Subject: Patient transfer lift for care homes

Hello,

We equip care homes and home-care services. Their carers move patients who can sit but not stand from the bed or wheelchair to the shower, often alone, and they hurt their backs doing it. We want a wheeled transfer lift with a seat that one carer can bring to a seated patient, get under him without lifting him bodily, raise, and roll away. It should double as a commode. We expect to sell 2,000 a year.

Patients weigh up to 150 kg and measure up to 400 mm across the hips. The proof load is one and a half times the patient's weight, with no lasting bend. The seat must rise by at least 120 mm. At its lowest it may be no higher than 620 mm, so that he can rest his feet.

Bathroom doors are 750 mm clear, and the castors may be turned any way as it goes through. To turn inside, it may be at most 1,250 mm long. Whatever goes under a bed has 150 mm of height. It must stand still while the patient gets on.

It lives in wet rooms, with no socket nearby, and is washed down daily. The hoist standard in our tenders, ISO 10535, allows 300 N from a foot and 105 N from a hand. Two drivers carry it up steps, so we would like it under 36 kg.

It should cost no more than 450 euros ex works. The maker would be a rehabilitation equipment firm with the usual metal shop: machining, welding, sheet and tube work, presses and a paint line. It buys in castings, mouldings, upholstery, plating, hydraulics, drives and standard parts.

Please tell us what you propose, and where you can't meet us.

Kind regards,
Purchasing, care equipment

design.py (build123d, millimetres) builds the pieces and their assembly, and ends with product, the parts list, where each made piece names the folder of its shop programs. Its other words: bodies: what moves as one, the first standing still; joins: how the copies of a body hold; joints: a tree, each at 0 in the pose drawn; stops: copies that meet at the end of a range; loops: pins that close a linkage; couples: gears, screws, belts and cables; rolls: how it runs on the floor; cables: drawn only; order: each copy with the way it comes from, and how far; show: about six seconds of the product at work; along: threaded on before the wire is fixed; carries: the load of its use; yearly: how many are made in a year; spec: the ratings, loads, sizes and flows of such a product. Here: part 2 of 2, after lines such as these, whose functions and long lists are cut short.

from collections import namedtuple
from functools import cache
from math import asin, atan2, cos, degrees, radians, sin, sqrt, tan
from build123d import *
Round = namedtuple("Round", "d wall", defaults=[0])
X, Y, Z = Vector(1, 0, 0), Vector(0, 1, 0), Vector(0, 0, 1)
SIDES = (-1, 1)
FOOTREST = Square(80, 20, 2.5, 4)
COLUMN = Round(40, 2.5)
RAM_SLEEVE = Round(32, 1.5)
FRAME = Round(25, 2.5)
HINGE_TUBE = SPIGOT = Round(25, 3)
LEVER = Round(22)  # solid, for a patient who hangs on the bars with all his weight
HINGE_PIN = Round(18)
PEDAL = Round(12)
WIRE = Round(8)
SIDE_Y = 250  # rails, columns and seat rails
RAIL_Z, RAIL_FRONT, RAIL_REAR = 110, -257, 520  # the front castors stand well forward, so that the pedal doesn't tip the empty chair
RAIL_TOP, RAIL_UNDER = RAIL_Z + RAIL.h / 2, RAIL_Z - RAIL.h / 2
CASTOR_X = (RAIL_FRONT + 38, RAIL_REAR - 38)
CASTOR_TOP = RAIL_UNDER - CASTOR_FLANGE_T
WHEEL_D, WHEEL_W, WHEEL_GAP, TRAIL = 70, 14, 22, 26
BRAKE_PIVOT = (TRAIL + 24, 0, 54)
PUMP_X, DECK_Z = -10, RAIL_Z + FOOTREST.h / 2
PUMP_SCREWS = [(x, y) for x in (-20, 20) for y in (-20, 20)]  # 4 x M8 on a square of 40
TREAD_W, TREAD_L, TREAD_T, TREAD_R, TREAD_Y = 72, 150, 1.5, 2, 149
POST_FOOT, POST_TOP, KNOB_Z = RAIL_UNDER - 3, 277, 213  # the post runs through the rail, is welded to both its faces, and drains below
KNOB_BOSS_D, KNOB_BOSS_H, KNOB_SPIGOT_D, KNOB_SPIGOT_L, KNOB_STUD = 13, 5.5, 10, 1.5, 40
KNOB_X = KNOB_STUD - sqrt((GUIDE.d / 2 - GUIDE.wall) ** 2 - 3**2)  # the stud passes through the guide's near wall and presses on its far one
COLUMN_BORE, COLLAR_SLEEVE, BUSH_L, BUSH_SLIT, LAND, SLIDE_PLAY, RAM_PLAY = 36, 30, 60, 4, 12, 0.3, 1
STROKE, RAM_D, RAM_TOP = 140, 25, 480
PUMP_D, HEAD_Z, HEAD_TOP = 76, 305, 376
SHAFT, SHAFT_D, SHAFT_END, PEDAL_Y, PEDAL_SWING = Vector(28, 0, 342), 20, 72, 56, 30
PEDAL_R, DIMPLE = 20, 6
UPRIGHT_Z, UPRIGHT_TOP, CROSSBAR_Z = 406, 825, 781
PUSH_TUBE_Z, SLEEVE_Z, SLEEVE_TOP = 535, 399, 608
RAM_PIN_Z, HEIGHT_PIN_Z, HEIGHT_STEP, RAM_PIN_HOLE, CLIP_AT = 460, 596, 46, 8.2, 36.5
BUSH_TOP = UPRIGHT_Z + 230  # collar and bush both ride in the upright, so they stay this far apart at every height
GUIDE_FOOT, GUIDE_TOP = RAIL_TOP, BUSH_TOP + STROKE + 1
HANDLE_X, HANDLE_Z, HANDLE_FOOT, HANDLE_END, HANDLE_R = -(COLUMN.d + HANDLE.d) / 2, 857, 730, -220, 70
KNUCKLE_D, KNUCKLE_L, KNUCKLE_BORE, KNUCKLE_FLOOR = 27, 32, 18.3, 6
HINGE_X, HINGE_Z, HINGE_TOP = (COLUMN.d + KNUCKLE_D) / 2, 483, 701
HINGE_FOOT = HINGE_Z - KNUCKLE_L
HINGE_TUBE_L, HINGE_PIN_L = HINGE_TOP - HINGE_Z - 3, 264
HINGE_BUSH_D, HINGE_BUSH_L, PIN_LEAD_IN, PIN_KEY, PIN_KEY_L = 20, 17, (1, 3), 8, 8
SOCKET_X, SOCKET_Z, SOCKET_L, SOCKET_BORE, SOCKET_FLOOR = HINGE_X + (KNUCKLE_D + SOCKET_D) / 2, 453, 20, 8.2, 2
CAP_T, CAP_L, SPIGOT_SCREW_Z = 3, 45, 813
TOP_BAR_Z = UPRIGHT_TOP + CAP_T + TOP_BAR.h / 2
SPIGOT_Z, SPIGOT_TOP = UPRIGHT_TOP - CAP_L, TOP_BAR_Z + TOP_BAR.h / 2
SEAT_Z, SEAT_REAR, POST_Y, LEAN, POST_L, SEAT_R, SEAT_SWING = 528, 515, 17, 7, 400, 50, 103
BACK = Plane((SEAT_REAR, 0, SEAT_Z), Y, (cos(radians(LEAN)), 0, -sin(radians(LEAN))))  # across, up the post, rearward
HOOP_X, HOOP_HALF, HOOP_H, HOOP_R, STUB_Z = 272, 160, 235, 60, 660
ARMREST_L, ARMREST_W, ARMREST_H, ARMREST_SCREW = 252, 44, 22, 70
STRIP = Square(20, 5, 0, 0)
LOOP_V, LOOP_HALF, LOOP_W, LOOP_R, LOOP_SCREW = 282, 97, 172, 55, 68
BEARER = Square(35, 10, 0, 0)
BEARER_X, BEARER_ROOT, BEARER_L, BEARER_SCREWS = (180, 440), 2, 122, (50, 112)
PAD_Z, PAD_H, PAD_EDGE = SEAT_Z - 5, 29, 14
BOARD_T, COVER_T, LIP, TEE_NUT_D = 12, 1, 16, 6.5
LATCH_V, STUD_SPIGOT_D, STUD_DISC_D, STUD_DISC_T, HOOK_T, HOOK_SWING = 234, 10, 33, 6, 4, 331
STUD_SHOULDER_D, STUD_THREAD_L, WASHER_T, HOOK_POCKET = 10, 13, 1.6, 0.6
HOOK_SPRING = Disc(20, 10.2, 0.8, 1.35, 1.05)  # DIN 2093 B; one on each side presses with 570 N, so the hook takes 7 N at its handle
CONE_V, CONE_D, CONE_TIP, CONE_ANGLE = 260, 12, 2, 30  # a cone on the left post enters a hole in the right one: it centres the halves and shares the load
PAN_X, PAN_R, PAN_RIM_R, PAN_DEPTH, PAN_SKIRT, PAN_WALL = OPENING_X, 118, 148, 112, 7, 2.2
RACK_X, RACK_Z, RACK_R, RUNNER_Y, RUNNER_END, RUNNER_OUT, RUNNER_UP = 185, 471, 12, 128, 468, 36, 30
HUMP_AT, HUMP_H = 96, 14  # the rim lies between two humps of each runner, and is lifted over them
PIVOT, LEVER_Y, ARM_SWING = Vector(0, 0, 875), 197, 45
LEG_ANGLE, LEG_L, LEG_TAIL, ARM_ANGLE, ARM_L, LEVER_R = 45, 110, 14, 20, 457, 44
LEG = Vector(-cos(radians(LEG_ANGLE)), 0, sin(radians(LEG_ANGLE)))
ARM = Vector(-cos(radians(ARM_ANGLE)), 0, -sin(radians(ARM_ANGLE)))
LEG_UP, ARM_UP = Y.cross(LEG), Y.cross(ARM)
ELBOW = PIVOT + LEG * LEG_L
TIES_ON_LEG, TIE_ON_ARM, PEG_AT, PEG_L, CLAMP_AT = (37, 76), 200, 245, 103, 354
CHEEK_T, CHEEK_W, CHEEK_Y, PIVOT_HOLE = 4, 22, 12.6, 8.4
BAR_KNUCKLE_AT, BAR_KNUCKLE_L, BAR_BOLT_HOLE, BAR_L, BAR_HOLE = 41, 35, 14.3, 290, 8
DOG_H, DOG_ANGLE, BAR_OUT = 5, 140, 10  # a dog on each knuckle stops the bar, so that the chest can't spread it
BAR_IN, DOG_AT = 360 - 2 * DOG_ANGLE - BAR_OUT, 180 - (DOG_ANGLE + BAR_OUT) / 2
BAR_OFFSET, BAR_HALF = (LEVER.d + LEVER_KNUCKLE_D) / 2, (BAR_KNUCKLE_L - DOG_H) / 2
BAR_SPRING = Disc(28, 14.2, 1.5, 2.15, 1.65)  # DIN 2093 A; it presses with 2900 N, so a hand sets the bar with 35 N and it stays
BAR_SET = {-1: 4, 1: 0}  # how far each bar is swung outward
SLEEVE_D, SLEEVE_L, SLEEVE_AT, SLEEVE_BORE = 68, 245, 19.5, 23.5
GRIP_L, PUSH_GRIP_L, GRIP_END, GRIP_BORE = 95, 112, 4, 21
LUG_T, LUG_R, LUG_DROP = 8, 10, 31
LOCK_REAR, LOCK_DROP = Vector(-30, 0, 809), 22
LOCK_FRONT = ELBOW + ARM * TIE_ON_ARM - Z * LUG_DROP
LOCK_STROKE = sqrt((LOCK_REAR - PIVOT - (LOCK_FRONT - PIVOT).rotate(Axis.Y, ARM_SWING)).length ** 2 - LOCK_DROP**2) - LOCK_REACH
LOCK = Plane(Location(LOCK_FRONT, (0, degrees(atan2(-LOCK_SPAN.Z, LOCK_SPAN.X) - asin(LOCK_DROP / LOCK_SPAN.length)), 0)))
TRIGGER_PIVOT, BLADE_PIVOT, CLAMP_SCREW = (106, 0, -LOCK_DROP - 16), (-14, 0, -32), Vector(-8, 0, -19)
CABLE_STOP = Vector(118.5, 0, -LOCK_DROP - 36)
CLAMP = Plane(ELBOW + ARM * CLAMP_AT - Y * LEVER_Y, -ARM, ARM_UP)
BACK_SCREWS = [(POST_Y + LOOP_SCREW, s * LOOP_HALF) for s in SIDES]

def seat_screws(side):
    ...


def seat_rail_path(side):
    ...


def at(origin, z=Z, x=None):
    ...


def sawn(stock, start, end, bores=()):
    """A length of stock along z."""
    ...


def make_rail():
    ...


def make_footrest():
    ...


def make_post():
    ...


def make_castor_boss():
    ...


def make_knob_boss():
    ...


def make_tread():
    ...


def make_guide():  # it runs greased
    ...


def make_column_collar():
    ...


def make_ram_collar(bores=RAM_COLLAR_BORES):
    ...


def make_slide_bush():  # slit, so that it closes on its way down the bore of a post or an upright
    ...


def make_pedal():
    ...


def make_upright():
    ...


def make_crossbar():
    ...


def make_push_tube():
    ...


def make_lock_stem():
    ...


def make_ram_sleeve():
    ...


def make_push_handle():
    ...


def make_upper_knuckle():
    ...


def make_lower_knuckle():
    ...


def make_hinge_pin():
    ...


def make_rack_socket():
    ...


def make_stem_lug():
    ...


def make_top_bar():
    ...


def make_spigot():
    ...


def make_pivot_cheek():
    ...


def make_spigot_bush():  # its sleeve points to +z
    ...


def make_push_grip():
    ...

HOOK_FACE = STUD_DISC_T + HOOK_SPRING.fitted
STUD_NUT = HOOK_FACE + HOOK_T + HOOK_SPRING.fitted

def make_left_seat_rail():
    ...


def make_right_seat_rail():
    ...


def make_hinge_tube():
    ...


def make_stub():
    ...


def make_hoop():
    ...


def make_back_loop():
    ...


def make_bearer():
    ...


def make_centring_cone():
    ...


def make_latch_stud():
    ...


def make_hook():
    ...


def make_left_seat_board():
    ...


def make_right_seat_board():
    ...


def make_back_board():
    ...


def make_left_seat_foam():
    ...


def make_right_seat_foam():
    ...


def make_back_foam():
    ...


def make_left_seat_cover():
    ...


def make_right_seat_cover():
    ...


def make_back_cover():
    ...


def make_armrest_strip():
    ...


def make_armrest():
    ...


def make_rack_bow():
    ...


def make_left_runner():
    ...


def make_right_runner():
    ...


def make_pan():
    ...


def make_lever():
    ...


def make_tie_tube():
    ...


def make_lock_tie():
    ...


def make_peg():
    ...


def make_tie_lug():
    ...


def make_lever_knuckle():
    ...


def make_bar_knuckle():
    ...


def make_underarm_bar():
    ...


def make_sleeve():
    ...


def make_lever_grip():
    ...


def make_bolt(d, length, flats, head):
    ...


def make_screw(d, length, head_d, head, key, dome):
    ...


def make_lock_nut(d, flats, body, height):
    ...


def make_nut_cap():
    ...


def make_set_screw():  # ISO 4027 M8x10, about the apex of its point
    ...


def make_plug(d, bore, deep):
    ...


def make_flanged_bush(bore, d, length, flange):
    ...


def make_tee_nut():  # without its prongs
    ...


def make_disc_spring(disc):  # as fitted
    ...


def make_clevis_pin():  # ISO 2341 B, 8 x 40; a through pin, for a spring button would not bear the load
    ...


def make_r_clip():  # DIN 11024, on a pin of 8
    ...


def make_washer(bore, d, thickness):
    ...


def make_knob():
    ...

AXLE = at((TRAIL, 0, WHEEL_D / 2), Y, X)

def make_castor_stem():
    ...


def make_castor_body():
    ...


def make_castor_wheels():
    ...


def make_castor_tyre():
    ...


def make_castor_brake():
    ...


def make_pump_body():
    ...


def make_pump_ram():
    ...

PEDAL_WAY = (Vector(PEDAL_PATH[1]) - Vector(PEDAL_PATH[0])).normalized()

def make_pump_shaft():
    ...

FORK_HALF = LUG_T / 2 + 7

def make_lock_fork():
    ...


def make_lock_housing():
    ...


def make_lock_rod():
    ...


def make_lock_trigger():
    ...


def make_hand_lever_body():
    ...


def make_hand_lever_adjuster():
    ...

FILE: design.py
def make_hand_lever_blade():
    with BuildPart() as piece:
        with BuildSketch(Plane.XZ) as side:
            Polygon((-7, 6), (7, 6), (16, -20), (8, -31), (-16, -39), (-38, -34), (-70, -43), (-91, -54), (-91, -63), (-101, -62), (-99, -48), (-73, -35),
                    (-36, -24), (-16, -25), (-8, -14), align=None)
            fillet(side.vertices(), 4)
            Circle(2.6, mode=Mode.SUBTRACT)
        extrude(amount=4.5, both=True)
    return piece.part

# Places that repeat; odd copies stand on the left, even ones on the right
def facing_in(s, z=0):
    return Location((0, s * SIDE_Y, z), (0, 0, 90 + 90 * s))


def on_back(s, across_, up, rearward):
    return BACK.location * Location((s * across_, up, rearward), (0, 0, 90 - 90 * s))


def bar_hinge(s, along=0):
    return PIVOT + Y * s * LEVER_Y + LEG * (BAR_KNUCKLE_AT + along) + LEG_UP * BAR_OFFSET


def swung(s, angle):
    return LEG_UP * cos(radians(angle)) + Y * s * sin(radians(angle))


def bar_way(s):
    return swung(s, BAR_SET[s])


CASTORS = [Location((x, s * SIDE_Y, 0), (0, 0, 180 * (x > 0))) for x in CASTOR_X for s in SIDES]
BACK_PADS = [on_back(s, 0, LOOP_V, -FRAME.d / 2) * Rot(180, 0, 0) for s in SIDES]
LOCK_EYES = (LOCK_FRONT, LOCK_REAR)
CHEEK_OUT = CHEEK_Y + CHEEK_T
CAPPED = [at(PIVOT + Y * s * (LEVER_Y - CHEEK_OUT), Y * -s) for s in SIDES] + [on_back(s, POST_Y, LATCH_V, FRAME.d / 2 + STUD_NUT + WASHER_T) for s in SIDES]

if __name__ == "__main__":
    of = cache(lambda make, *sizes: make(*sizes))
    assembly = Compound(children=[
        *[at((0, s * SIDE_Y, RAIL_Z), X, Y) * of(make_rail) for s in SIDES],  # Rail
        at((PUMP_X, 0, RAIL_Z), -Y, X) * make_footrest(),  # Footrest
        *[Pos(0, s * SIDE_Y) * of(make_post) for s in SIDES],  # Post
        *[c * Pos(Z=RAIL_UNDER) * of(make_castor_boss) for c in CASTORS],  # Castor boss
        *[at((COLUMN.d / 2, s * SIDE_Y, KNOB_Z), -X) * of(make_knob_boss) for s in SIDES],  # Knob boss
        *[at((KNOB_X, s * SIDE_Y, KNOB_Z), X) * of(make_knob) for s in SIDES],  # Knob
        *[Pos(PUMP_X, s * TREAD_Y, DECK_Z) * of(make_tread) for s in SIDES],  # Tread
        *[c * of(make_castor_stem) for c in CASTORS],  # Castor stem
        *[c * of(make_castor_body) for c in CASTORS],  # Castor body
        *[c * Pos(BRAKE_PIVOT) * of(make_castor_brake) for c in CASTORS],  # Castor brake
        *[c * AXLE * of(make_castor_wheels) for c in CASTORS],  # Castor wheels
        *[c * AXLE * Pos(Z=-WHEEL_GAP / 2 - WHEEL_W) * of(make_castor_tyre) for c in CASTORS],  # Castor left tyre
        *[c * AXLE * Pos(Z=WHEEL_GAP / 2) * of(make_castor_tyre) for c in CASTORS],  # Castor right tyre
        *[Pos(0, s * SIDE_Y) * of(make_guide) for s in SIDES],  # Guide
        *[at((0, s * SIDE_Y, z), Z * k, Y * k) * of(make_slide_bush) for z, k in ((GUIDE_FOOT + BUSH_L, 1), (BUSH_TOP - BUSH_L, -1)) for s in SIDES],  # Slide bush
        *[at((0, s * SIDE_Y, POST_TOP), Z, Y) * of(make_column_collar) for s in SIDES],  # Column collar
        *[facing_in(s, UPRIGHT_Z) * Rot(0, 180, 0) * of(make_column_collar) for s in SIDES],  # Column collar
        make_pump_body(),  # Pump body
        make_pump_ram(),  # Pump ram
        Pos(SHAFT) * make_pump_shaft(),  # Pump shaft
        *[at((PUMP_X + x, y, DECK_Z - FOOTREST.wall), -Z) * of(make_screw, 8, 16, 13, 8, 6, 0.8) for x, y in PUMP_SCREWS],  # Pump screw
        Pos(SHAFT) * make_pedal(),  # Pedal
        *[at(SHAFT + Y * s * (PEDAL_Y + (PEDAL.d - DIMPLE) / 2), Y * s) * of(make_set_screw) for s in SIDES],  # Pedal screw
        *[facing_in(s) * of(make_upright) for s in SIDES],  # Upright
        at(Z * CROSSBAR_Z, -Y, X) * make_crossbar(),  # Crossbar
        make_push_tube(),  # Push tube
        make_lock_stem(),  # Lock stem
        at(LOCK_REAR + Y * LUG_T / 2, -Y, Z) * make_stem_lug(),  # Stem lug
        make_ram_sleeve(),  # Ram sleeve
        *[at(Z * z, Z * k, X * k) * of(make_ram_collar) for z, k in ((SLEEVE_Z, -1), (SLEEVE_TOP, 1))],  # Ram collar
        at(Z * RAM_PIN_Z, X) * sawn(Round(8, 1.5), -20, 20),  # Ram pin
        at((RAM_SLEEVE.d / 2, 0, HEIGHT_PIN_Z), X, -Z) * make_clevis_pin(),  # Height pin
        at((RAM_SLEEVE.d / 2 - CLIP_AT, 0, HEIGHT_PIN_Z), X, -Z) * make_r_clip(),  # Height clip
        *[Pos(Y=s * SIDE_Y) * of(make_push_handle) for s in SIDES],  # Push handle
        *[at((HANDLE_END - GRIP_END, s * SIDE_Y, HANDLE_Z), X) * of(make_push_grip) for s in SIDES],  # Push grip
        *[Pos(HINGE_X, s * SIDE_Y, HINGE_TOP) * of(make_upper_knuckle) for s in SIDES],  # Upper knuckle

        *[Pos(HINGE_X, s * SIDE_Y, HINGE_FOOT) * of(make_lower_knuckle) for s in SIDES],  # Lower knuckle
        *[Pos(HINGE_X, s * SIDE_Y, HINGE_FOOT + KNUCKLE_FLOOR) * of(make_hinge_pin) for s in SIDES],  # Hinge pin
        *[at((HINGE_X, s * SIDE_Y, HINGE_FOOT), -Z) * of(make_screw, 8, 16, 14, 4.4, 5, 3.8) for s in SIDES],  # Hinge screw
        *[Pos(HINGE_X, s * SIDE_Y, HINGE_TOP + KNUCKLE_L) * of(make_plug, 26, KNUCKLE_BORE, 10) for s in SIDES],  # Hinge plug
        *[Pos(SOCKET_X, s * SIDE_Y, SOCKET_Z) * of(make_rack_socket) for s in SIDES],  # Rack socket
        make_rack_bow(),  # Rack bow
        Pos(0, -RUNNER_Y, RACK_Z) * make_left_runner(),  # Left runner
        Pos(0, RUNNER_Y, RACK_Z) * make_right_runner(),  # Right runner

        Pos(PAN_X, 0, RACK_Z + WIRE.d / 2) * make_pan(),  # Pan
        make_left_seat_rail(),  # Left seat rail
        make_right_seat_rail(),  # Right seat rail
        *[Pos(HINGE_X, s * SIDE_Y, HINGE_Z + 1) * of(make_hinge_tube) for s in SIDES],  # Hinge tube
        *[at((HINGE_X, s * SIDE_Y, HINGE_Z + 1 + z), way) * of(make_flanged_bush, HINGE_PIN.d, HINGE_BUSH_D, HINGE_BUSH_L, 26) for z, way in ((0, -Z), (HINGE_TUBE_L, Z)) for s in SIDES],  # Hinge bush
        *[at((HINGE_X, s * SIDE_Y, STUB_Z), X, Y) * of(make_stub) for s in SIDES],  # Stub
        *[Pos(HOOP_X, s * SIDE_Y, SEAT_Z) * of(make_hoop) for s in SIDES],  # Hoop
        *[on_back(s, POST_Y, LOOP_V, 0) * of(make_back_loop) for s in SIDES],  # Back loop
        *[at((x, s * SIDE_Y, PAD_Z - BEARER.h / 2), Y * -s, X * s) * of(make_bearer) for x in BEARER_X for s in SIDES],  # Bearer
        *[on_back(s, POST_Y, LATCH_V, FRAME.d / 2) * of(make_latch_stud) for s in SIDES],  # Latch stud
        BACK.location * Pos(-POST_Y, LATCH_V, FRAME.d / 2 + HOOK_FACE) * make_hook(),  # Hook
        *[on_back(-1, POST_Y, LATCH_V, FRAME.d / 2 + HOOK_FACE) * at(Z * z, way) * of(make_disc_spring, HOOK_SPRING) for z, way in ((0, -Z), (HOOK_T, Z))],  # Hook spring
        at(BACK.from_local_coords((FRAME.d / 2 - POST_Y, CONE_V)), Y) * make_centring_cone(),  # Centring cone
        *[on_back(s, POST_Y, LATCH_V, FRAME.d / 2 + STUD_NUT) * of(make_washer, 8.4, 16, WASHER_T) for s in SIDES],  # Stud washer
        *[at(seat_rail_path(s)[-1], BACK.y_dir) * of(make_plug, 25, 20, 13) for s in SIDES],  # Post plug
        Pos(Z=PAD_Z) * make_left_seat_board(),  # Left seat board
        Pos(Z=PAD_Z) * make_right_seat_board(),  # Right seat board
        Pos(Z=PAD_Z) * make_left_seat_foam(),  # Left seat foam
        Pos(Z=PAD_Z) * make_right_seat_foam(),  # Right seat foam
        Pos(Z=PAD_Z) * make_left_seat_cover(),  # Left seat cover
        Pos(Z=PAD_Z) * make_right_seat_cover(),  # Right seat cover
        *[p * of(make_back_board) for p in BACK_PADS],  # Back board
        *[p * of(make_back_foam) for p in BACK_PADS],  # Back foam
        *[p * of(make_back_cover) for p in BACK_PADS],  # Back cover
        *[Pos(x, s * y, PAD_Z + BOARD_T) * of(make_tee_nut) for x, y in seat_screws(1) for s in SIDES],  # Tee nut
        *[p * Pos(x, y, BOARD_T) * of(make_tee_nut) for x, y in BACK_SCREWS for p in BACK_PADS],  # Tee nut
        *[at((x, s * y, PAD_Z - BEARER.h), -Z) * of(make_screw, 5, 20, 9.5, 2.75, 3, 2.3) for x, y in seat_screws(1) for s in SIDES],  # Seat screw
        *[p * at((x, y, -FRAME.d), -Z) * of(make_screw, 5, 35, 9.5, 2.75, 3, 2.3) for x, y in BACK_SCREWS for p in BACK_PADS],  # Back screw
        *[Pos(HOOP_X, s * SIDE_Y, SEAT_Z + HOOP_H + FRAME.d / 2) * of(make_armrest) for s in SIDES],  # Armrest
        *[at((HOOP_X, s * SIDE_Y, SEAT_Z + HOOP_H + (FRAME.d + STRIP.h) / 2), X, Y) * of(make_armrest_strip) for s in SIDES],  # Armrest strip
        *[at((HOOP_X + k * ARMREST_SCREW, s * SIDE_Y, SEAT_Z + HOOP_H - FRAME.d / 2), -Z) * of(make_screw, 5, 30, 9.5, 2.75, 3, 2.3) for k in SIDES for s in SIDES],  # Armrest screw
        at(Z * TOP_BAR_Z, -Y, X) * make_top_bar(),  # Top bar
        *[facing_in(s) * of(make_spigot) for s in SIDES],  # Spigot
        *[facing_in(s, UPRIGHT_TOP) * Rot(0, 180, 0) * of(make_spigot_bush) for s in SIDES],  # Spigot bush
        *[facing_in(s, SPIGOT_SCREW_Z) * at(Y * COLUMN.d / 2, Y) * of(make_screw, 6, 12, 10.5, 3.3, 4, 2.8) for s in SIDES],  # Spigot screw
        *[Pos(0, s * SIDE_Y, SPIGOT_TOP) * of(make_plug, 25, 19, 13) for s in SIDES],  # Spigot plug
        *[at(PIVOT + Y * (s * LEVER_Y + k * CHEEK_Y), Y * k, X * -k) * of(make_pivot_cheek) for k in SIDES for s in SIDES],  # Pivot cheek
        *[at(PIVOT + Y * s * (LEVER_Y + CHEEK_OUT), Y * s) * of(make_bolt, 8, 50, 13, 5.3) for s in SIDES],  # Pivot bolt
        *[p * of(make_lock_nut, 8, 13, 6.8, 9.2) for p in CAPPED + [at(eye + Y * FORK_HALF, Y) for eye in LOCK_EYES]],  # Lock nut
        *[p * Pos(Z=0.2) * of(make_nut_cap) for p in CAPPED],  # Nut cap
        *[Pos(PIVOT + Y * s * LEVER_Y) * of(make_lever) for s in SIDES],  # Lever
        *[at(PIVOT + Y * (s * LEVER_Y + k * LEVER.d / 2), Y * k) * of(make_flanged_bush, 8, 10, 7.5, 15) for k in SIDES for s in SIDES],  # Pivot bush
        *[at(PIVOT + Y * s * LEVER_Y - LEG * LEG_TAIL, -LEG) * of(make_plug, 22, 8, 5) for s in SIDES],  # Lever plug
        *[at(PIVOT + LEG * d, Y, LEG_UP) * of(make_tie_tube) for d in TIES_ON_LEG],  # Tie tube
        at(ELBOW + ARM * TIE_ON_ARM, Y, ARM_UP) * make_lock_tie(),  # Lock tie
        at(LOCK_FRONT - Y * LUG_T / 2, Y, X) * make_tie_lug(),  # Tie lug
        *[at(ELBOW + Y * s * LEVER_Y + ARM * PEG_AT, ARM_UP, Y) * of(make_peg) for s in SIDES],  # Peg
        *[at(ELBOW + Y * s * LEVER_Y + ARM * (ARM_L + GRIP_END), -ARM, ARM_UP) * of(make_lever_grip) for s in SIDES],  # Lever grip
        *[at(ELBOW + Y * s * LEVER_Y + ARM * PEG_AT + ARM_UP * (PEG_L + GRIP_END), -ARM_UP, Y) * of(make_lever_grip) for s in SIDES],  # Lever grip
        *[at(bar_hinge(s, BAR_HALF + BAR_KNUCKLE_L), -LEG, swung(s, -DOG_AT)) * of(make_lever_knuckle) for s in SIDES],  # Lever knuckle
        *[at(bar_hinge(s, -BAR_HALF), LEG, swung(s, BAR_SET[s] + DOG_AT)) * of(make_bar_knuckle) for s in SIDES],  # Bar knuckle
        *[at(bar_hinge(s, -BAR_HALF), -LEG) * of(make_disc_spring, BAR_SPRING) for s in SIDES],  # Bar spring
        *[at(bar_hinge(s, -BAR_HALF - BAR_SPRING.fitted), -LEG) * of(make_bolt, 14, 80, 21, 8.8) for s in SIDES],  # Bar bolt
        *[at(bar_hinge(s, BAR_HALF + BAR_KNUCKLE_L), LEG) * of(make_lock_nut, 14, 21, 12.8, 12.8) for s in SIDES],  # Bar nut
        *[at(bar_hinge(s), bar_way(s), LEG.cross(bar_way(s))) * of(make_underarm_bar) for s in SIDES],  # Underarm bar
        *[at(bar_hinge(s) + bar_way(s) * SLEEVE_AT, bar_way(s)) * of(make_sleeve) for s in SIDES],  # Sleeve
        LOCK.location * make_lock_fork(),  # Lock fork
        LOCK.location * make_lock_housing(),  # Lock housing
        LOCK.location * make_lock_rod(),  # Lock rod
        LOCK.location * Pos(TRIGGER_PIVOT) * make_lock_trigger(),  # Lock trigger
        *[at(eye - Y * FORK_HALF, -Y) * of(make_bolt, 8, 35, 13, 5.3) for eye in LOCK_EYES],  # Lock bolt
        CLAMP.location * make_hand_lever_body(),  # Hand lever body
        CLAMP.location * at((26, 0, -42), X) * make_hand_lever_adjuster(),  # Hand lever adjuster
        CLAMP.location * at(CLAMP_SCREW - Y * 8, -Y) * make_screw(5, 16, 9.5, 2.75, 3, 2.3),  # Hand lever screw
        CLAMP.location * Pos(BLADE_PIVOT) * make_hand_lever_blade(),  # Hand lever blade
    ])

STEEL, WHITE, BLACK = "structural steel S355", "white paint", "black plastic"
MADE = {
    (STEEL, WHITE): ["Rail", "Footrest", "Post", "Castor boss", "Knob boss", "Upright", "Crossbar", "Push tube", "Lock stem", "Stem lug", "Ram sleeve", "Push handle",
                     "Upper knuckle", "Lower knuckle", "Rack socket", "Rack bow", "Left runner", "Right runner", "Left seat rail", "Right seat rail", "Hinge tube", "Stub",
                     "Hoop", "Back loop", "Bearer", "Latch stud", "Centring cone", "Hook", "Top bar", "Spigot", "Pivot cheek", "Lever", "Tie tube", "Lock tie", "Tie lug", "Peg", "Lever knuckle",
                     "Bar knuckle", "Underarm bar"],
    ("steel C45", "chrome"): ["Pedal"],
    (STEEL, "zinc steel"): ["Armrest strip"],
    (STEEL, "chrome"): ["Guide"],
    ("stainless steel 304", "stainless steel"): ["Hinge pin"],
    ("acetal (POM)", BLACK): ["Column collar", "Ram collar", "Slide bush", "Spigot bush"],
    ("PP", "#4f7fa6 plastic"): ["Pan"],
    ("TPE", "black rubber"): ["Push grip", "Lever grip"],
    ("rubber EPDM", "black rubber"): ["Tread"],
    ("foam", "black foam"): ["Left seat foam", "Right seat foam", "Back foam", "Armrest", "Sleeve"],  # the last two are self-skinning polyurethane
    ("fabric", "black fabric"): ["Left seat cover", "Right seat cover", "Back cover"],  # vinyl-coated cloth
    ("plywood", "black paint"): ["Left seat board", "Right seat board", "Back board"],
}
CASTOR = "twin-wheel medical castor 70, M10 x 15, brake, 80 kg"
PUMP = "hydraulic chair pump 300 kg, stroke 140, with return spring, check valve and lowering valve"
ROD_LOCK = "mechanical rod lock, rod 14, cable release, 9000 N"
HAND_LEVER = "bicycle brake lever for 22 tube, with return spring"


def unit(name, material, finish, grams, **more):
    return {"bought": name, "material": material, "finish": finish, "grams": grams, **more}


def thread(male, d, pitch, start, end):
    return {"male": male, "d": d, "pitch": pitch, "from": start, "to": end}


BOUGHT = {
    "Castor stem": unit(CASTOR, "zinc steel", "#55606b plastic", 60, threads=[thread(True, 10, 1.5, Z * CASTOR_TOP, Z * (CASTOR_TOP + 15))]),
    "Castor body": unit(CASTOR, "PA6", "#d8d7d0 plastic", 80),
    "Castor brake": unit(CASTOR, "PA6", "#55606b plastic", 8),
    "Castor wheels": unit(CASTOR, "PA6", "#d0cfc8 plastic", 60),
    "Castor left tyre": unit(CASTOR, "TPU", "#55606b plastic", 12),
    "Castor right tyre": unit(CASTOR, "TPU", "#55606b plastic", 12),
    "Pump body": unit(PUMP, "steel", "chrome", 3300, threads=[thread(False, 8, 1.25, (PUMP_X + x, y, DECK_Z), (PUMP_X + x, y, DECK_Z + 17)) for x, y in PUMP_SCREWS]),
    "Pump ram": unit(PUMP, "steel", "chrome", 1100),
    "Pump shaft": unit(PUMP, "steel", "chrome", 320, threads=[thread(False, 8, 1.25, Y * s * SHAFT_END, Y * s * (PEDAL_Y + PEDAL.d / 2)) for s in SIDES]),
    "Lock fork": unit(ROD_LOCK, "steel", "blackened steel", 100),
    "Lock housing": unit(ROD_LOCK, "steel", "chrome", 240),
    "Lock rod": unit(ROD_LOCK, "steel", "zinc steel", 300),
    "Lock trigger": unit(ROD_LOCK, "steel", "brass", 12),
    "Hand lever body": unit(HAND_LEVER, "aluminium", "black paint", 50, threads=[thread(False, 5, 0.8, CLAMP_SCREW + Y, CLAMP_SCREW + Y * 8)]),
    "Hand lever adjuster": unit(HAND_LEVER, "aluminium", "aluminium", 4),
    "Hand lever blade": unit(HAND_LEVER, "aluminium", "black paint", 35),
    "Knob": unit("white star handwheel 32 with M6 x 40 stud", "PA6, steel stud", "white plastic", 20, threads=[thread(True, 6, 1, Z * 0, -Z * KNOB_STUD)]),
    "Hinge bush": unit("flanged plain bush 18 x 20 x 17, flange 26, plastic", "PA6", "grey plastic", 1.8),
    "Pivot bush": unit("flanged composite bush 8 x 10 x 7.5, flange 15", "mild steel strip with sintered bronze and PTFE lining", "tin-plated steel", 2.3),
    "Tee nut": unit("tee nut M5 x 10, four prongs, steel", "mild steel", "zinc steel", 3, threads=[thread(False, 5, 0.8, Z * -8.8, Z * 1.2)]),
    "Hinge plug": unit("ribbed tube end plug 26, for a bore of 18", "polyethylene", BLACK, 2.5),
    "Post plug": unit("ribbed tube end plug 25", "polyethylene", BLACK, 2.9),
    "Spigot plug": unit("ribbed tube end plug 25, for a wall of 3, white", "polyethylene", "white plastic", 2.9),
    "Lever plug": unit("push-in cap 22, with a ribbed stem for a hole of 8", "polyethylene", BLACK, 2),
    "Ram pin": unit("slotted spring pin ISO 8752 8 x 40, heavy duty, 42.76 kN, zinc flake", "spring steel", "zinc steel", 9),
    "Height pin": unit("clevis pin ISO2341 B 8 x 40, 2 mm cross hole, zinc-plated", "free-cutting steel", "zinc steel", 19),
    "Height clip": unit("R-clip 1.6 mm, for 6 to 8 mm pin, DIN11024, zinc-plated", "spring steel", "zinc steel", 1.3, flexible=True),
    "Hook spring": unit("disc spring DIN 2093 B, 20 x 10.2 x 0.8, 748 N, stainless", "stainless spring steel 301", "stainless steel", 1.5),
    "Bar spring": unit("disc spring DIN 2093 A, 28 x 14.2 x 1.5, 2850 N, stainless", "stainless spring steel 301", "stainless steel", 5.4),
    "Nut cap": unit("nut cap M8", "polyethylene", BLACK, 1.5),
    "Pedal screw": unit("set screw with cone point ISO 4027 M8x10", "steel", "zinc steel", 2.5, threads=[thread(True, 8, 1.25, Z * 4, Z * 11)]),
    "Pivot bolt": unit("hexagon bolt ISO 4014 M8x50, 8.8", "steel", "zinc steel", 25, threads=[thread(True, 8, 1.25, Z * -28, Z * -50)]),
    "Bar bolt": unit("hexagon bolt ISO 4014 M14x80, 10.9", "steel", "zinc steel", 120, threads=[thread(True, 14, 2, Z * -46, Z * -80)]),
    "Bar nut": unit("hexagon nut ISO 4032 M14", "steel", "zinc steel", 23, threads=[thread(False, 14, 2, Z * 0, Z * 12.8)]),
    **{name: {"bought": size, "finish": "zinc steel"} for name, size in {
        "Pump screw": "ISO4762 M8x16", "Hinge screw": "ISO7380 M8x16",
        "Seat screw": "ISO7380 M5x20", "Back screw": "ISO7380 M5x35", "Armrest screw": "ISO7380 M5x30", "Spigot screw": "ISO7380 M6x12", "Lock nut": "ISO7040 M8",
        "Lock bolt": "ISO4017 M8x35", "Hand lever screw": "ISO7380 M5x16", "Stud washer": "ISO7089 M8"}.items()},
}
HANDED = ("Seat rail", "Seat board", "Seat foam", "Seat cover", "Runner")
HALVES = ((1, -1, "left"), (2, 1, "right"))


def copy(piece, k=1):
    return f"{('Right', 'Left')[k % 2]} {piece.lower()}-1" if piece in HANDED else f"{piece}-{k}"


def copies(pieces, *numbers):
    return [copy(piece, k) for piece in pieces.split(", ") for k in numbers or (1,)]


def join(kind, piece, numbers, other, number=None):
    """Each copy is joined to the other piece on its own side, or to the copy that is named."""
    return [[copy(piece, k), copy(other, number or 2 - k % 2), kind] for k in numbers]


def put(pieces, numbers=(1,), way=None, travel=40):
    return {"put": copies(pieces, *numbers), **({"from": way, "travel": travel} if way else {})}


def group(name, steps, way, travel=40):
    return [{"group": name, "steps": steps}, {"put": ["@" + name], "from": way, "travel": travel}]


def hinge(name, on, origin, axis, span=None, **more):
    return {"name": name, "type": "hinge", "on": on, "moves": name, "at": origin, "axis": axis, **({"range": span} if span else {}), **more}


def slide(name, on, origin, axis, span, **more):
    return {**hinge(name, on, origin, axis, span, **more), "type": "slide"}


def pad_steps(name, k, nuts, up):
    return [put(f"{name} board", (k,)), put("Tee nut", nuts, up), put(f"{name} foam", (k,), up), put(f"{name} cover", (k,), up)]


def half_steps(k, s, hand):
    return [put("Hinge tube", (k,)), put("Seat rail", (k,), X), put("Stub", (k,), X), put("Hoop", (k,), Z, 160), put("Back loop", (k,), Y * s),
            put("Bearer", (k, k + 2), -Z), put("Latch stud", (k,), BACK.z_dir), *[put("Centring cone", ONE, Y)] * (s < 0),
            put("Hinge bush", (k,), -Z), put("Hinge bush", (k + 2,), Z), put("Post plug", (k,), BACK.y_dir),
            *group(hand + " seat pad", pad_steps("Seat", k, range(k, 9, 2), Z), Z, 60), put("Seat screw", range(k, 9, 2), -Z),
            *group(hand + " back pad", pad_steps("Back", k, (k + 8, k + 10), -BACK.z_dir), -BACK.z_dir), put("Back screw", (k, k + 2), BACK.z_dir, 50),
            *group(hand + " armrest", [put("Armrest strip", (k,)), put("Armrest", (k,), Z)], Z), put("Armrest screw", (k, k + 2), -Z)]


ONE, TWO, FOUR = (1,), (1, 2), (1, 2, 3, 4)
MADE_PIECES = {name: {"folder": name.lower().replace(" ", "_"), "material": material, "finish": finish} for (material, finish), names in MADE.items() for name in names}
MADE_PIECES["Lever knuckle"]["threads"] = [thread(False, 14, 2, Z * 0, Z * 12)]
MADE_PIECES["Spigot"]["threads"] = [thread(False, 6, 1, *[(0, SPIGOT.d / 2 - y, SPIGOT_SCREW_Z) for y in (0, SPIGOT.wall)])]
product = {
    "name": "Hydraulic patient transfer chair",
    "yearly": 2000,
    "pieces": {**MADE_PIECES, **BOUGHT},

    "bodies": {
        "base": copies("Rail", *TWO),
        "lift": copies("Pump ram, Ram pin, Height pin, Height clip, Crossbar, Push tube, Lock stem, Stem lug, Ram sleeve, Top bar") + copies("Column collar, Slide bush", 3, 4) + copies("Pivot cheek", *FOUR)
        + copies("Upright, Ram collar, Push handle, Push grip, Upper knuckle, Lower knuckle, Hinge pin, Hinge screw, Hinge plug, Rack socket, "
                 "Spigot, Spigot bush, Spigot screw, Spigot plug, Pivot bolt, Lock nut, Nut cap", *TWO),
        "pedal": copies("Pump shaft, Pedal") + copies("Pedal screw", *TWO),
        **{hand + " half": copies("Seat rail, Hinge tube, Stub, Hoop, Back loop, Latch stud, Post plug, Seat board, Seat foam, Seat cover, Back board, Back foam, Back cover, "
                                  "Armrest, Armrest strip, Stud washer", k) + copies("Hinge bush, Bearer, Back screw, Armrest screw", k, k + 2) + copies("Lock nut, Nut cap", k + 2)
           + copies("Seat screw", *range(k, 9, 2)) + copies("Tee nut", *range(k, 13, 2)) + (copies("Hook spring", *TWO) + ["Centring cone-1"]) * (s < 0) for k, s, hand in HALVES},
        "hook": ["Hook-1"],
        "rack": ["Rack bow-1"] + copies("Runner", *TWO),
        "pan": ["Pan-1"],
        "arms": copies("Lock tie, Tie lug, Hand lever body, Hand lever adjuster, Hand lever screw") + copies("Tie tube, Lever, Lever plug, Peg, Lever knuckle, Bar spring, Bar bolt, Bar nut", *TWO)
        + copies("Pivot bush, Lever grip", *FOUR),
        **{hand + " bar": copies("Bar knuckle, Underarm bar, Sleeve", k) for k, s, hand in HALVES},
        "hand lever": ["Hand lever blade-1"],
        "lock": copies("Lock fork, Lock housing, Lock bolt") + ["Lock nut-5"],
        "lock rod": ["Lock rod-1", "Lock bolt-2", "Lock nut-6"],
        "trigger": ["Lock trigger-1"],
        **{f"castor {k}": copies("Castor body", k) for k in FOUR},
        **{f"wheels {k}": copies("Castor wheels, Castor left tyre, Castor right tyre", k) for k in FOUR},
        **{f"brake {k}": copies("Castor brake", k) for k in FOUR},
    },
    "joins": [  # the welds are MIG, in jigs; castor stems and the pedal, hinge and spigot screws go in with thread lock
        *join("weld", "Rail", TWO, "Footrest", 1), *join("weld", "Post", TWO, "Rail"), *join("weld", "Castor boss", FOUR, "Rail"), *join("weld", "Knob boss", TWO, "Post"),
        *join("glue", "Tread", TWO, "Footrest", 1), *join("snap", "Slide bush", TWO, "Post"), *join("snap", "Slide bush", (3, 4), "Upright"),
        *join("snap", "Column collar", TWO, "Post"), *join("snap", "Column collar", (3, 4), "Upright"), *join("snap", "Ram collar", TWO, "Ram sleeve", 1),
        *join("press", "Ram pin", ONE, "Pump ram"), *join("clamp", "Height clip", ONE, "Height pin"),
        *join("weld", "Upright", TWO, "Crossbar", 1), *join("weld", "Push tube", ONE, "Crossbar"), *join("weld", "Lock stem", ONE, "Crossbar"), *join("weld", "Stem lug", ONE, "Lock stem"),
        *join("weld", "Push handle", TWO, "Upright"), *join("weld", "Upper knuckle", TWO, "Upright"), *join("weld", "Lower knuckle", TWO, "Upright"),

        *join("weld", "Rack socket", TWO, "Lower knuckle"), *join("weld", "Runner", TWO, "Rack bow", 1),
        *join("press", "Push grip", TWO, "Push handle"), *join("press", "Hinge plug", TWO, "Upper knuckle"),
        *join("weld", "Seat rail", TWO, "Hinge tube"), *join("weld", "Stub", TWO, "Hinge tube"), *join("weld", "Stub", TWO, "Hoop"), *join("weld", "Hoop", TWO, "Seat rail"),
        *join("weld", "Back loop", TWO, "Seat rail"), *join("weld", "Bearer", FOUR, "Seat rail"), *join("weld", "Latch stud", TWO, "Seat rail"), *join("weld", "Centring cone", ONE, "Seat rail"),
        *join("press", "Hinge bush", FOUR, "Hinge tube"), *join("press", "Post plug", TWO, "Seat rail"), *join("overmould", "Armrest", TWO, "Armrest strip"),
        *join("press", "Tee nut", range(1, 9), "Seat board"), *join("glue", "Seat foam", TWO, "Seat board"), *join("glue", "Seat cover", TWO, "Seat board"),  # the cover is stapled as well
        *join("press", "Tee nut", range(9, 13), "Back board"), *join("glue", "Back foam", TWO, "Back board"), *join("glue", "Back cover", TWO, "Back board"),  # the cover is stapled as well
        *join("weld", "Spigot", TWO, "Top bar", 1), *join("weld", "Pivot cheek", FOUR, "Top bar", 1), *join("press", "Spigot bush", TWO, "Upright"), *join("press", "Spigot plug", TWO, "Spigot"),
        *[j for k in TWO for j in join("weld", "Lever", TWO, "Tie tube", k)], *join("weld", "Lever", TWO, "Lock tie", 1), *join("weld", "Tie lug", ONE, "Lock tie"), *join("weld", "Peg", TWO, "Lever"),
        *join("weld", "Lever knuckle", TWO, "Lever"), *join("weld", "Underarm bar", TWO, "Bar knuckle"), *join("press", "Sleeve", TWO, "Underarm bar"),
        *join("press", "Pivot bush", FOUR, "Lever"), *join("press", "Lever plug", TWO, "Lever"), *join("press", "Lever grip", TWO, "Lever"), *join("press", "Lever grip", (3, 4), "Peg"),
        *join("clamp", "Hand lever body", ONE, "Lever"), *[j for k in FOUR for j in join("press", "Nut cap", (k,), "Lock nut", k)],
    ],
    "joints": [
        slide("lift", "base", (0, 0, HEAD_TOP), Z, [0, STROKE], holds_by=["Pump body-1", "Pump ram-1"]),
        hinge("pedal", "base", SHAFT, -Y, [0, PEDAL_SWING], holds_by=["Pump body-1", "Pump shaft-1"]),  # the pump's own spring holds it up; its last five degrees open the lowering valve
        slide("rack", "lift", (SOCKET_X, 0, SOCKET_Z), Z, [0, SOCKET_L - SOCKET_FLOOR + 1], comes_out=True),  # it goes in and out under the closed seat
        slide("pan", "rack", (PAN_X, 0, RACK_Z), Z, [0, HUMP_H], loose=True),  # once it is lifted, it slides out to the rear
        *[hinge(hand + " half", "lift", (HINGE_X, s * SIDE_Y, HINGE_Z), Z * s, [0, SEAT_SWING], after={"hook": 90}) for k, s, hand in HALVES],
        hinge("hook", "left half", BACK.from_local_coords((-POST_Y, LATCH_V)), BACK.z_dir, [0, HOOK_SWING], holds_by=copies("Hook spring, Hook")),
        hinge("arms", "lift", PIVOT, Y),  # the rod lock holds it, and ends its swing both ways
        *[hinge(hand + " bar", "arms", bar_hinge(s), LEG * s, [-BAR_IN - BAR_SET[s], BAR_OUT - BAR_SET[s]], holds_by=copies("Bar spring, Bar knuckle", k)) for k, s, hand in HALVES],
        hinge("hand lever", "arms", CLAMP.from_local_coords(BLADE_PIVOT), Y, [0, 20], holds_by="hand"),  # its spring returns it
        hinge("lock", "arms", LOCK_FRONT, Y),
        slide("lock rod", "lock", LOCK_REAR, LOCK.x_dir, [0, LOCK_STROKE], holds_by=["Lock housing-1", "Lock rod-1"]),
        hinge("trigger", "lock", LOCK.from_local_coords(TRIGGER_PIVOT), -Y, [0, 20]),
        *[hinge(f"castor {k}", "base", c.position, Z) for k, c in zip(FOUR, CASTORS)],
        *[hinge(f"wheels {k}", f"castor {k}", (c * AXLE).position, Y) for k, c in zip(FOUR, CASTORS)],
        *[hinge(f"brake {k}", f"castor {k}", (c * Pos(BRAKE_PIVOT)).position, c.y_axis.direction, [0, 25], holds_by=copies("Castor body, Castor brake", k)) for k, c in zip(FOUR, CASTORS)],
    ],
    "loops": [{"between": ["lock rod", "lift"], "at": LOCK_REAR, "axis": Y}],
    "couples": [{"follows": "trigger", "drive": "hand lever", "ratio": 1, "cable": True}],
    "stops": [
        *[{"joint": "lift", "at": z, "between": ["Pump ram-1", "Pump body-1"]} for z in (0, STROKE)],
        *[{"joint": "lock rod", "at": x, "between": ["Lock rod-1", "Lock housing-1"]} for x in (0, LOCK_STROKE)],
        *[{"joint": hand + " half", "at": 0, "between": ["Centring cone-1", "Right seat rail-1"]} for k, s, hand in HALVES],
        *[{"joint": hand + " half", "at": SEAT_SWING, "between": copies("Stub, Upright", k)} for k, s, hand in HALVES],
        *[{"joint": hand + " bar", "at": a - BAR_SET[s], "between": copies("Bar knuckle, Lever knuckle", k)} for k, s, hand in HALVES for a in (-BAR_IN, BAR_OUT)],
        {"joint": "rack", "at": 0, "between": copies("Rack bow, Rack socket")},
        {"joint": "hook", "at": 0, "between": ["Hook-1", "Latch stud-2"]},
    ],
    "rolls": {"along": X, "wheels": [[f"wheels {k}", f"Castor left tyre-{k}"] for k in FOUR]},
    "cables": [{"d": 4, "finish": "black rubber", "through": [
        ["hand lever", CLAMP.from_local_coords((2, 0, -50)), CLAMP.x_dir], ["arms", CLAMP.from_local_coords((42, 0, -42)), CLAMP.x_dir], ["arms", (-160, -135, 757), (2, 1, -0.2)],
        ["lock", LOCK.from_local_coords(CABLE_STOP), -LOCK.x_dir], ["trigger", LOCK.from_local_coords(CABLE_STOP - X * 32), -LOCK.x_dir]]}],
    "order": [  # each frame is welded and coated before anything is fitted to it
        put("Rail"), put("Footrest", ONE, Y), put("Rail", (2,), Y), put("Post", TWO, Z), put("Castor boss", FOUR, -Z), put("Knob boss", TWO, X), put("Tread", TWO, Z),
        put("Slide bush", TWO, Z, 170), put("Column collar", TWO, Z), put("Guide", TWO, Z, 190), put("Knob", TWO, X, 50),
        *[put("Castor stem, Castor body, Castor brake, Castor wheels, Castor left tyre, Castor right tyre", (k,), -Z) for k in FOUR],
        put("Pump body, Pump ram, Pump shaft", ONE, Z), put("Pump screw", FOUR, -Z), put("Pedal", ONE, PEDAL_WAY), put("Pedal screw", ONE, -Y), put("Pedal screw", (2,), Y),
        *group("carriage", [
            put("Upright"), put("Crossbar", ONE, Y), put("Upright", (2,), Y), put("Push tube", ONE, -Z), put("Lock stem", ONE, Z), put("Stem lug", ONE, -X), put("Push handle", TWO, -X),
            put("Upper knuckle, Lower knuckle", TWO, X), put("Rack socket", TWO, X),
            put("Slide bush", (3, 4), -Z, 240), put("Column collar", (3, 4), -Z), put("Spigot bush", TWO, Z, 60),
            *group("sleeve", [put("Ram sleeve"), put("Ram collar", ONE, -Z), put("Ram collar", (2,), Z)], -Z, 110), put("Height pin", ONE, X, 50), put("Height clip", ONE, Z)], Z, 410),
        put("Ram pin", ONE, X, 50), put("Push grip", TWO, -X, 120),
        *group("rack", [put("Rack bow"), put("Runner", TWO, X)], Z, 30),
        *[step for k, s, hand in HALVES for step in group(hand + " seat", half_steps(k, s, hand), Y * s, 60)],
        put("Hinge pin", TWO, Z, 290), put("Hinge screw", TWO, -Z), put("Hinge plug", TWO, Z),
        put("Hook spring", ONE, BACK.z_dir), put("Hook", ONE, BACK.z_dir), put("Hook spring", (2,), BACK.z_dir), put("Stud washer", TWO, BACK.z_dir),
        put("Lock nut", (3, 4), BACK.z_dir), put("Nut cap", (3, 4), BACK.z_dir),
        *group("top bar", [put("Spigot"), put("Top bar", ONE, Y), put("Spigot", (2,), Y), put("Pivot cheek", FOUR, Z), put("Spigot plug", TWO, Z)], Z, 70),
        put("Spigot screw", ONE, Y), put("Spigot screw", (2,), -Y),
        *group("lever frame", [
            put("Lever"), put("Tie tube", TWO, Y), put("Lock tie", ONE, Y), put("Lever", (2,), Y), put("Tie lug", ONE, -Z), put("Peg", TWO, ARM_UP), put("Lever knuckle", TWO, LEG_UP),
            put("Pivot bush", TWO, -Y), put("Pivot bush", (3, 4), Y), put("Lever plug", TWO, -LEG),
            put("Hand lever body, Hand lever adjuster, Hand lever blade", ONE, ARM, 130), put("Hand lever screw", ONE, -Y),
            put("Lever grip", TWO, ARM, 110), put("Lever grip", (3, 4), ARM_UP, 110)], Z, 60),
        *[step for k, s, hand in HALVES for step in (put("Pivot bolt", (k,), Y * s, 60), put("Lock nut", (k,), Y * -s), put("Nut cap", (k,), Y * -s))],
        *[step for k, s, hand in HALVES for step in ({"group": hand + " underarm bar", "steps": [put("Bar knuckle", (k,)), put("Underarm bar", (k,), bar_way(s))]},
                                                     {"put": [f"@{hand} underarm bar"], "path": [LEG * -(DOG_H + 1), LEG_UP * 40]})],
        put("Bar spring", TWO, -LEG, 10), put("Bar bolt", TWO, -LEG, 90), put("Bar nut", TWO, LEG, 18), *[put("Sleeve", (k,), bar_way(s), 300) for k, s, hand in HALVES],
        put("Lock fork, Lock housing, Lock rod, Lock trigger", ONE, -LOCK.x_dir), put("Lock bolt", TWO, -Y), put("Lock nut", (5, 6), Y), {"put": ["Pan-1"], "path": [Z * HUMP_H, X * 320]},
    ],
    "show": [
        {"move": {"hook": 90}, "seconds": 0.4}, {"move": {"left half": 80, "right half": 80, "hand lever": 20}, "seconds": 1}, {"move": {"lock rod": 46, "roll": 150}, "seconds": 0.9},
        {"move": {"lock rod": 0}, "seconds": 0.7}, {"move": {"left half": 0, "right half": 0, "hand lever": 0}, "seconds": 1}, {"move": {"hook": 0}, "seconds": 0.3},
        *[step for z in range(12, 73, 12) for step in ({"move": {"pedal": 25, "lift": z}, "seconds": 0.2}, {"move": {"pedal": 0}, "seconds": 0.15})],  # 12 a stroke
    ],
    "carries": [{"on": copies("Seat cover", *TWO), "newtons": 1470}],
    "spec": {"size": [None, 550, None], "grams": 43000, "use": "indoor, wet",
             "work": [{"drive": "lift", "by": "fluid", "out": "lift", "travel": STROKE, "newtons": 1470, "rated": 2940}],  # with the carriage and the bushes the ram pushes 2240 greased, 2720 dry
             "loads": [*[{"on": sleeve, "newtons": 735, "way": -Z} for sleeve in copies("Sleeve", *TWO)], {"joint": "pedal", "newtons": 300}]},
}
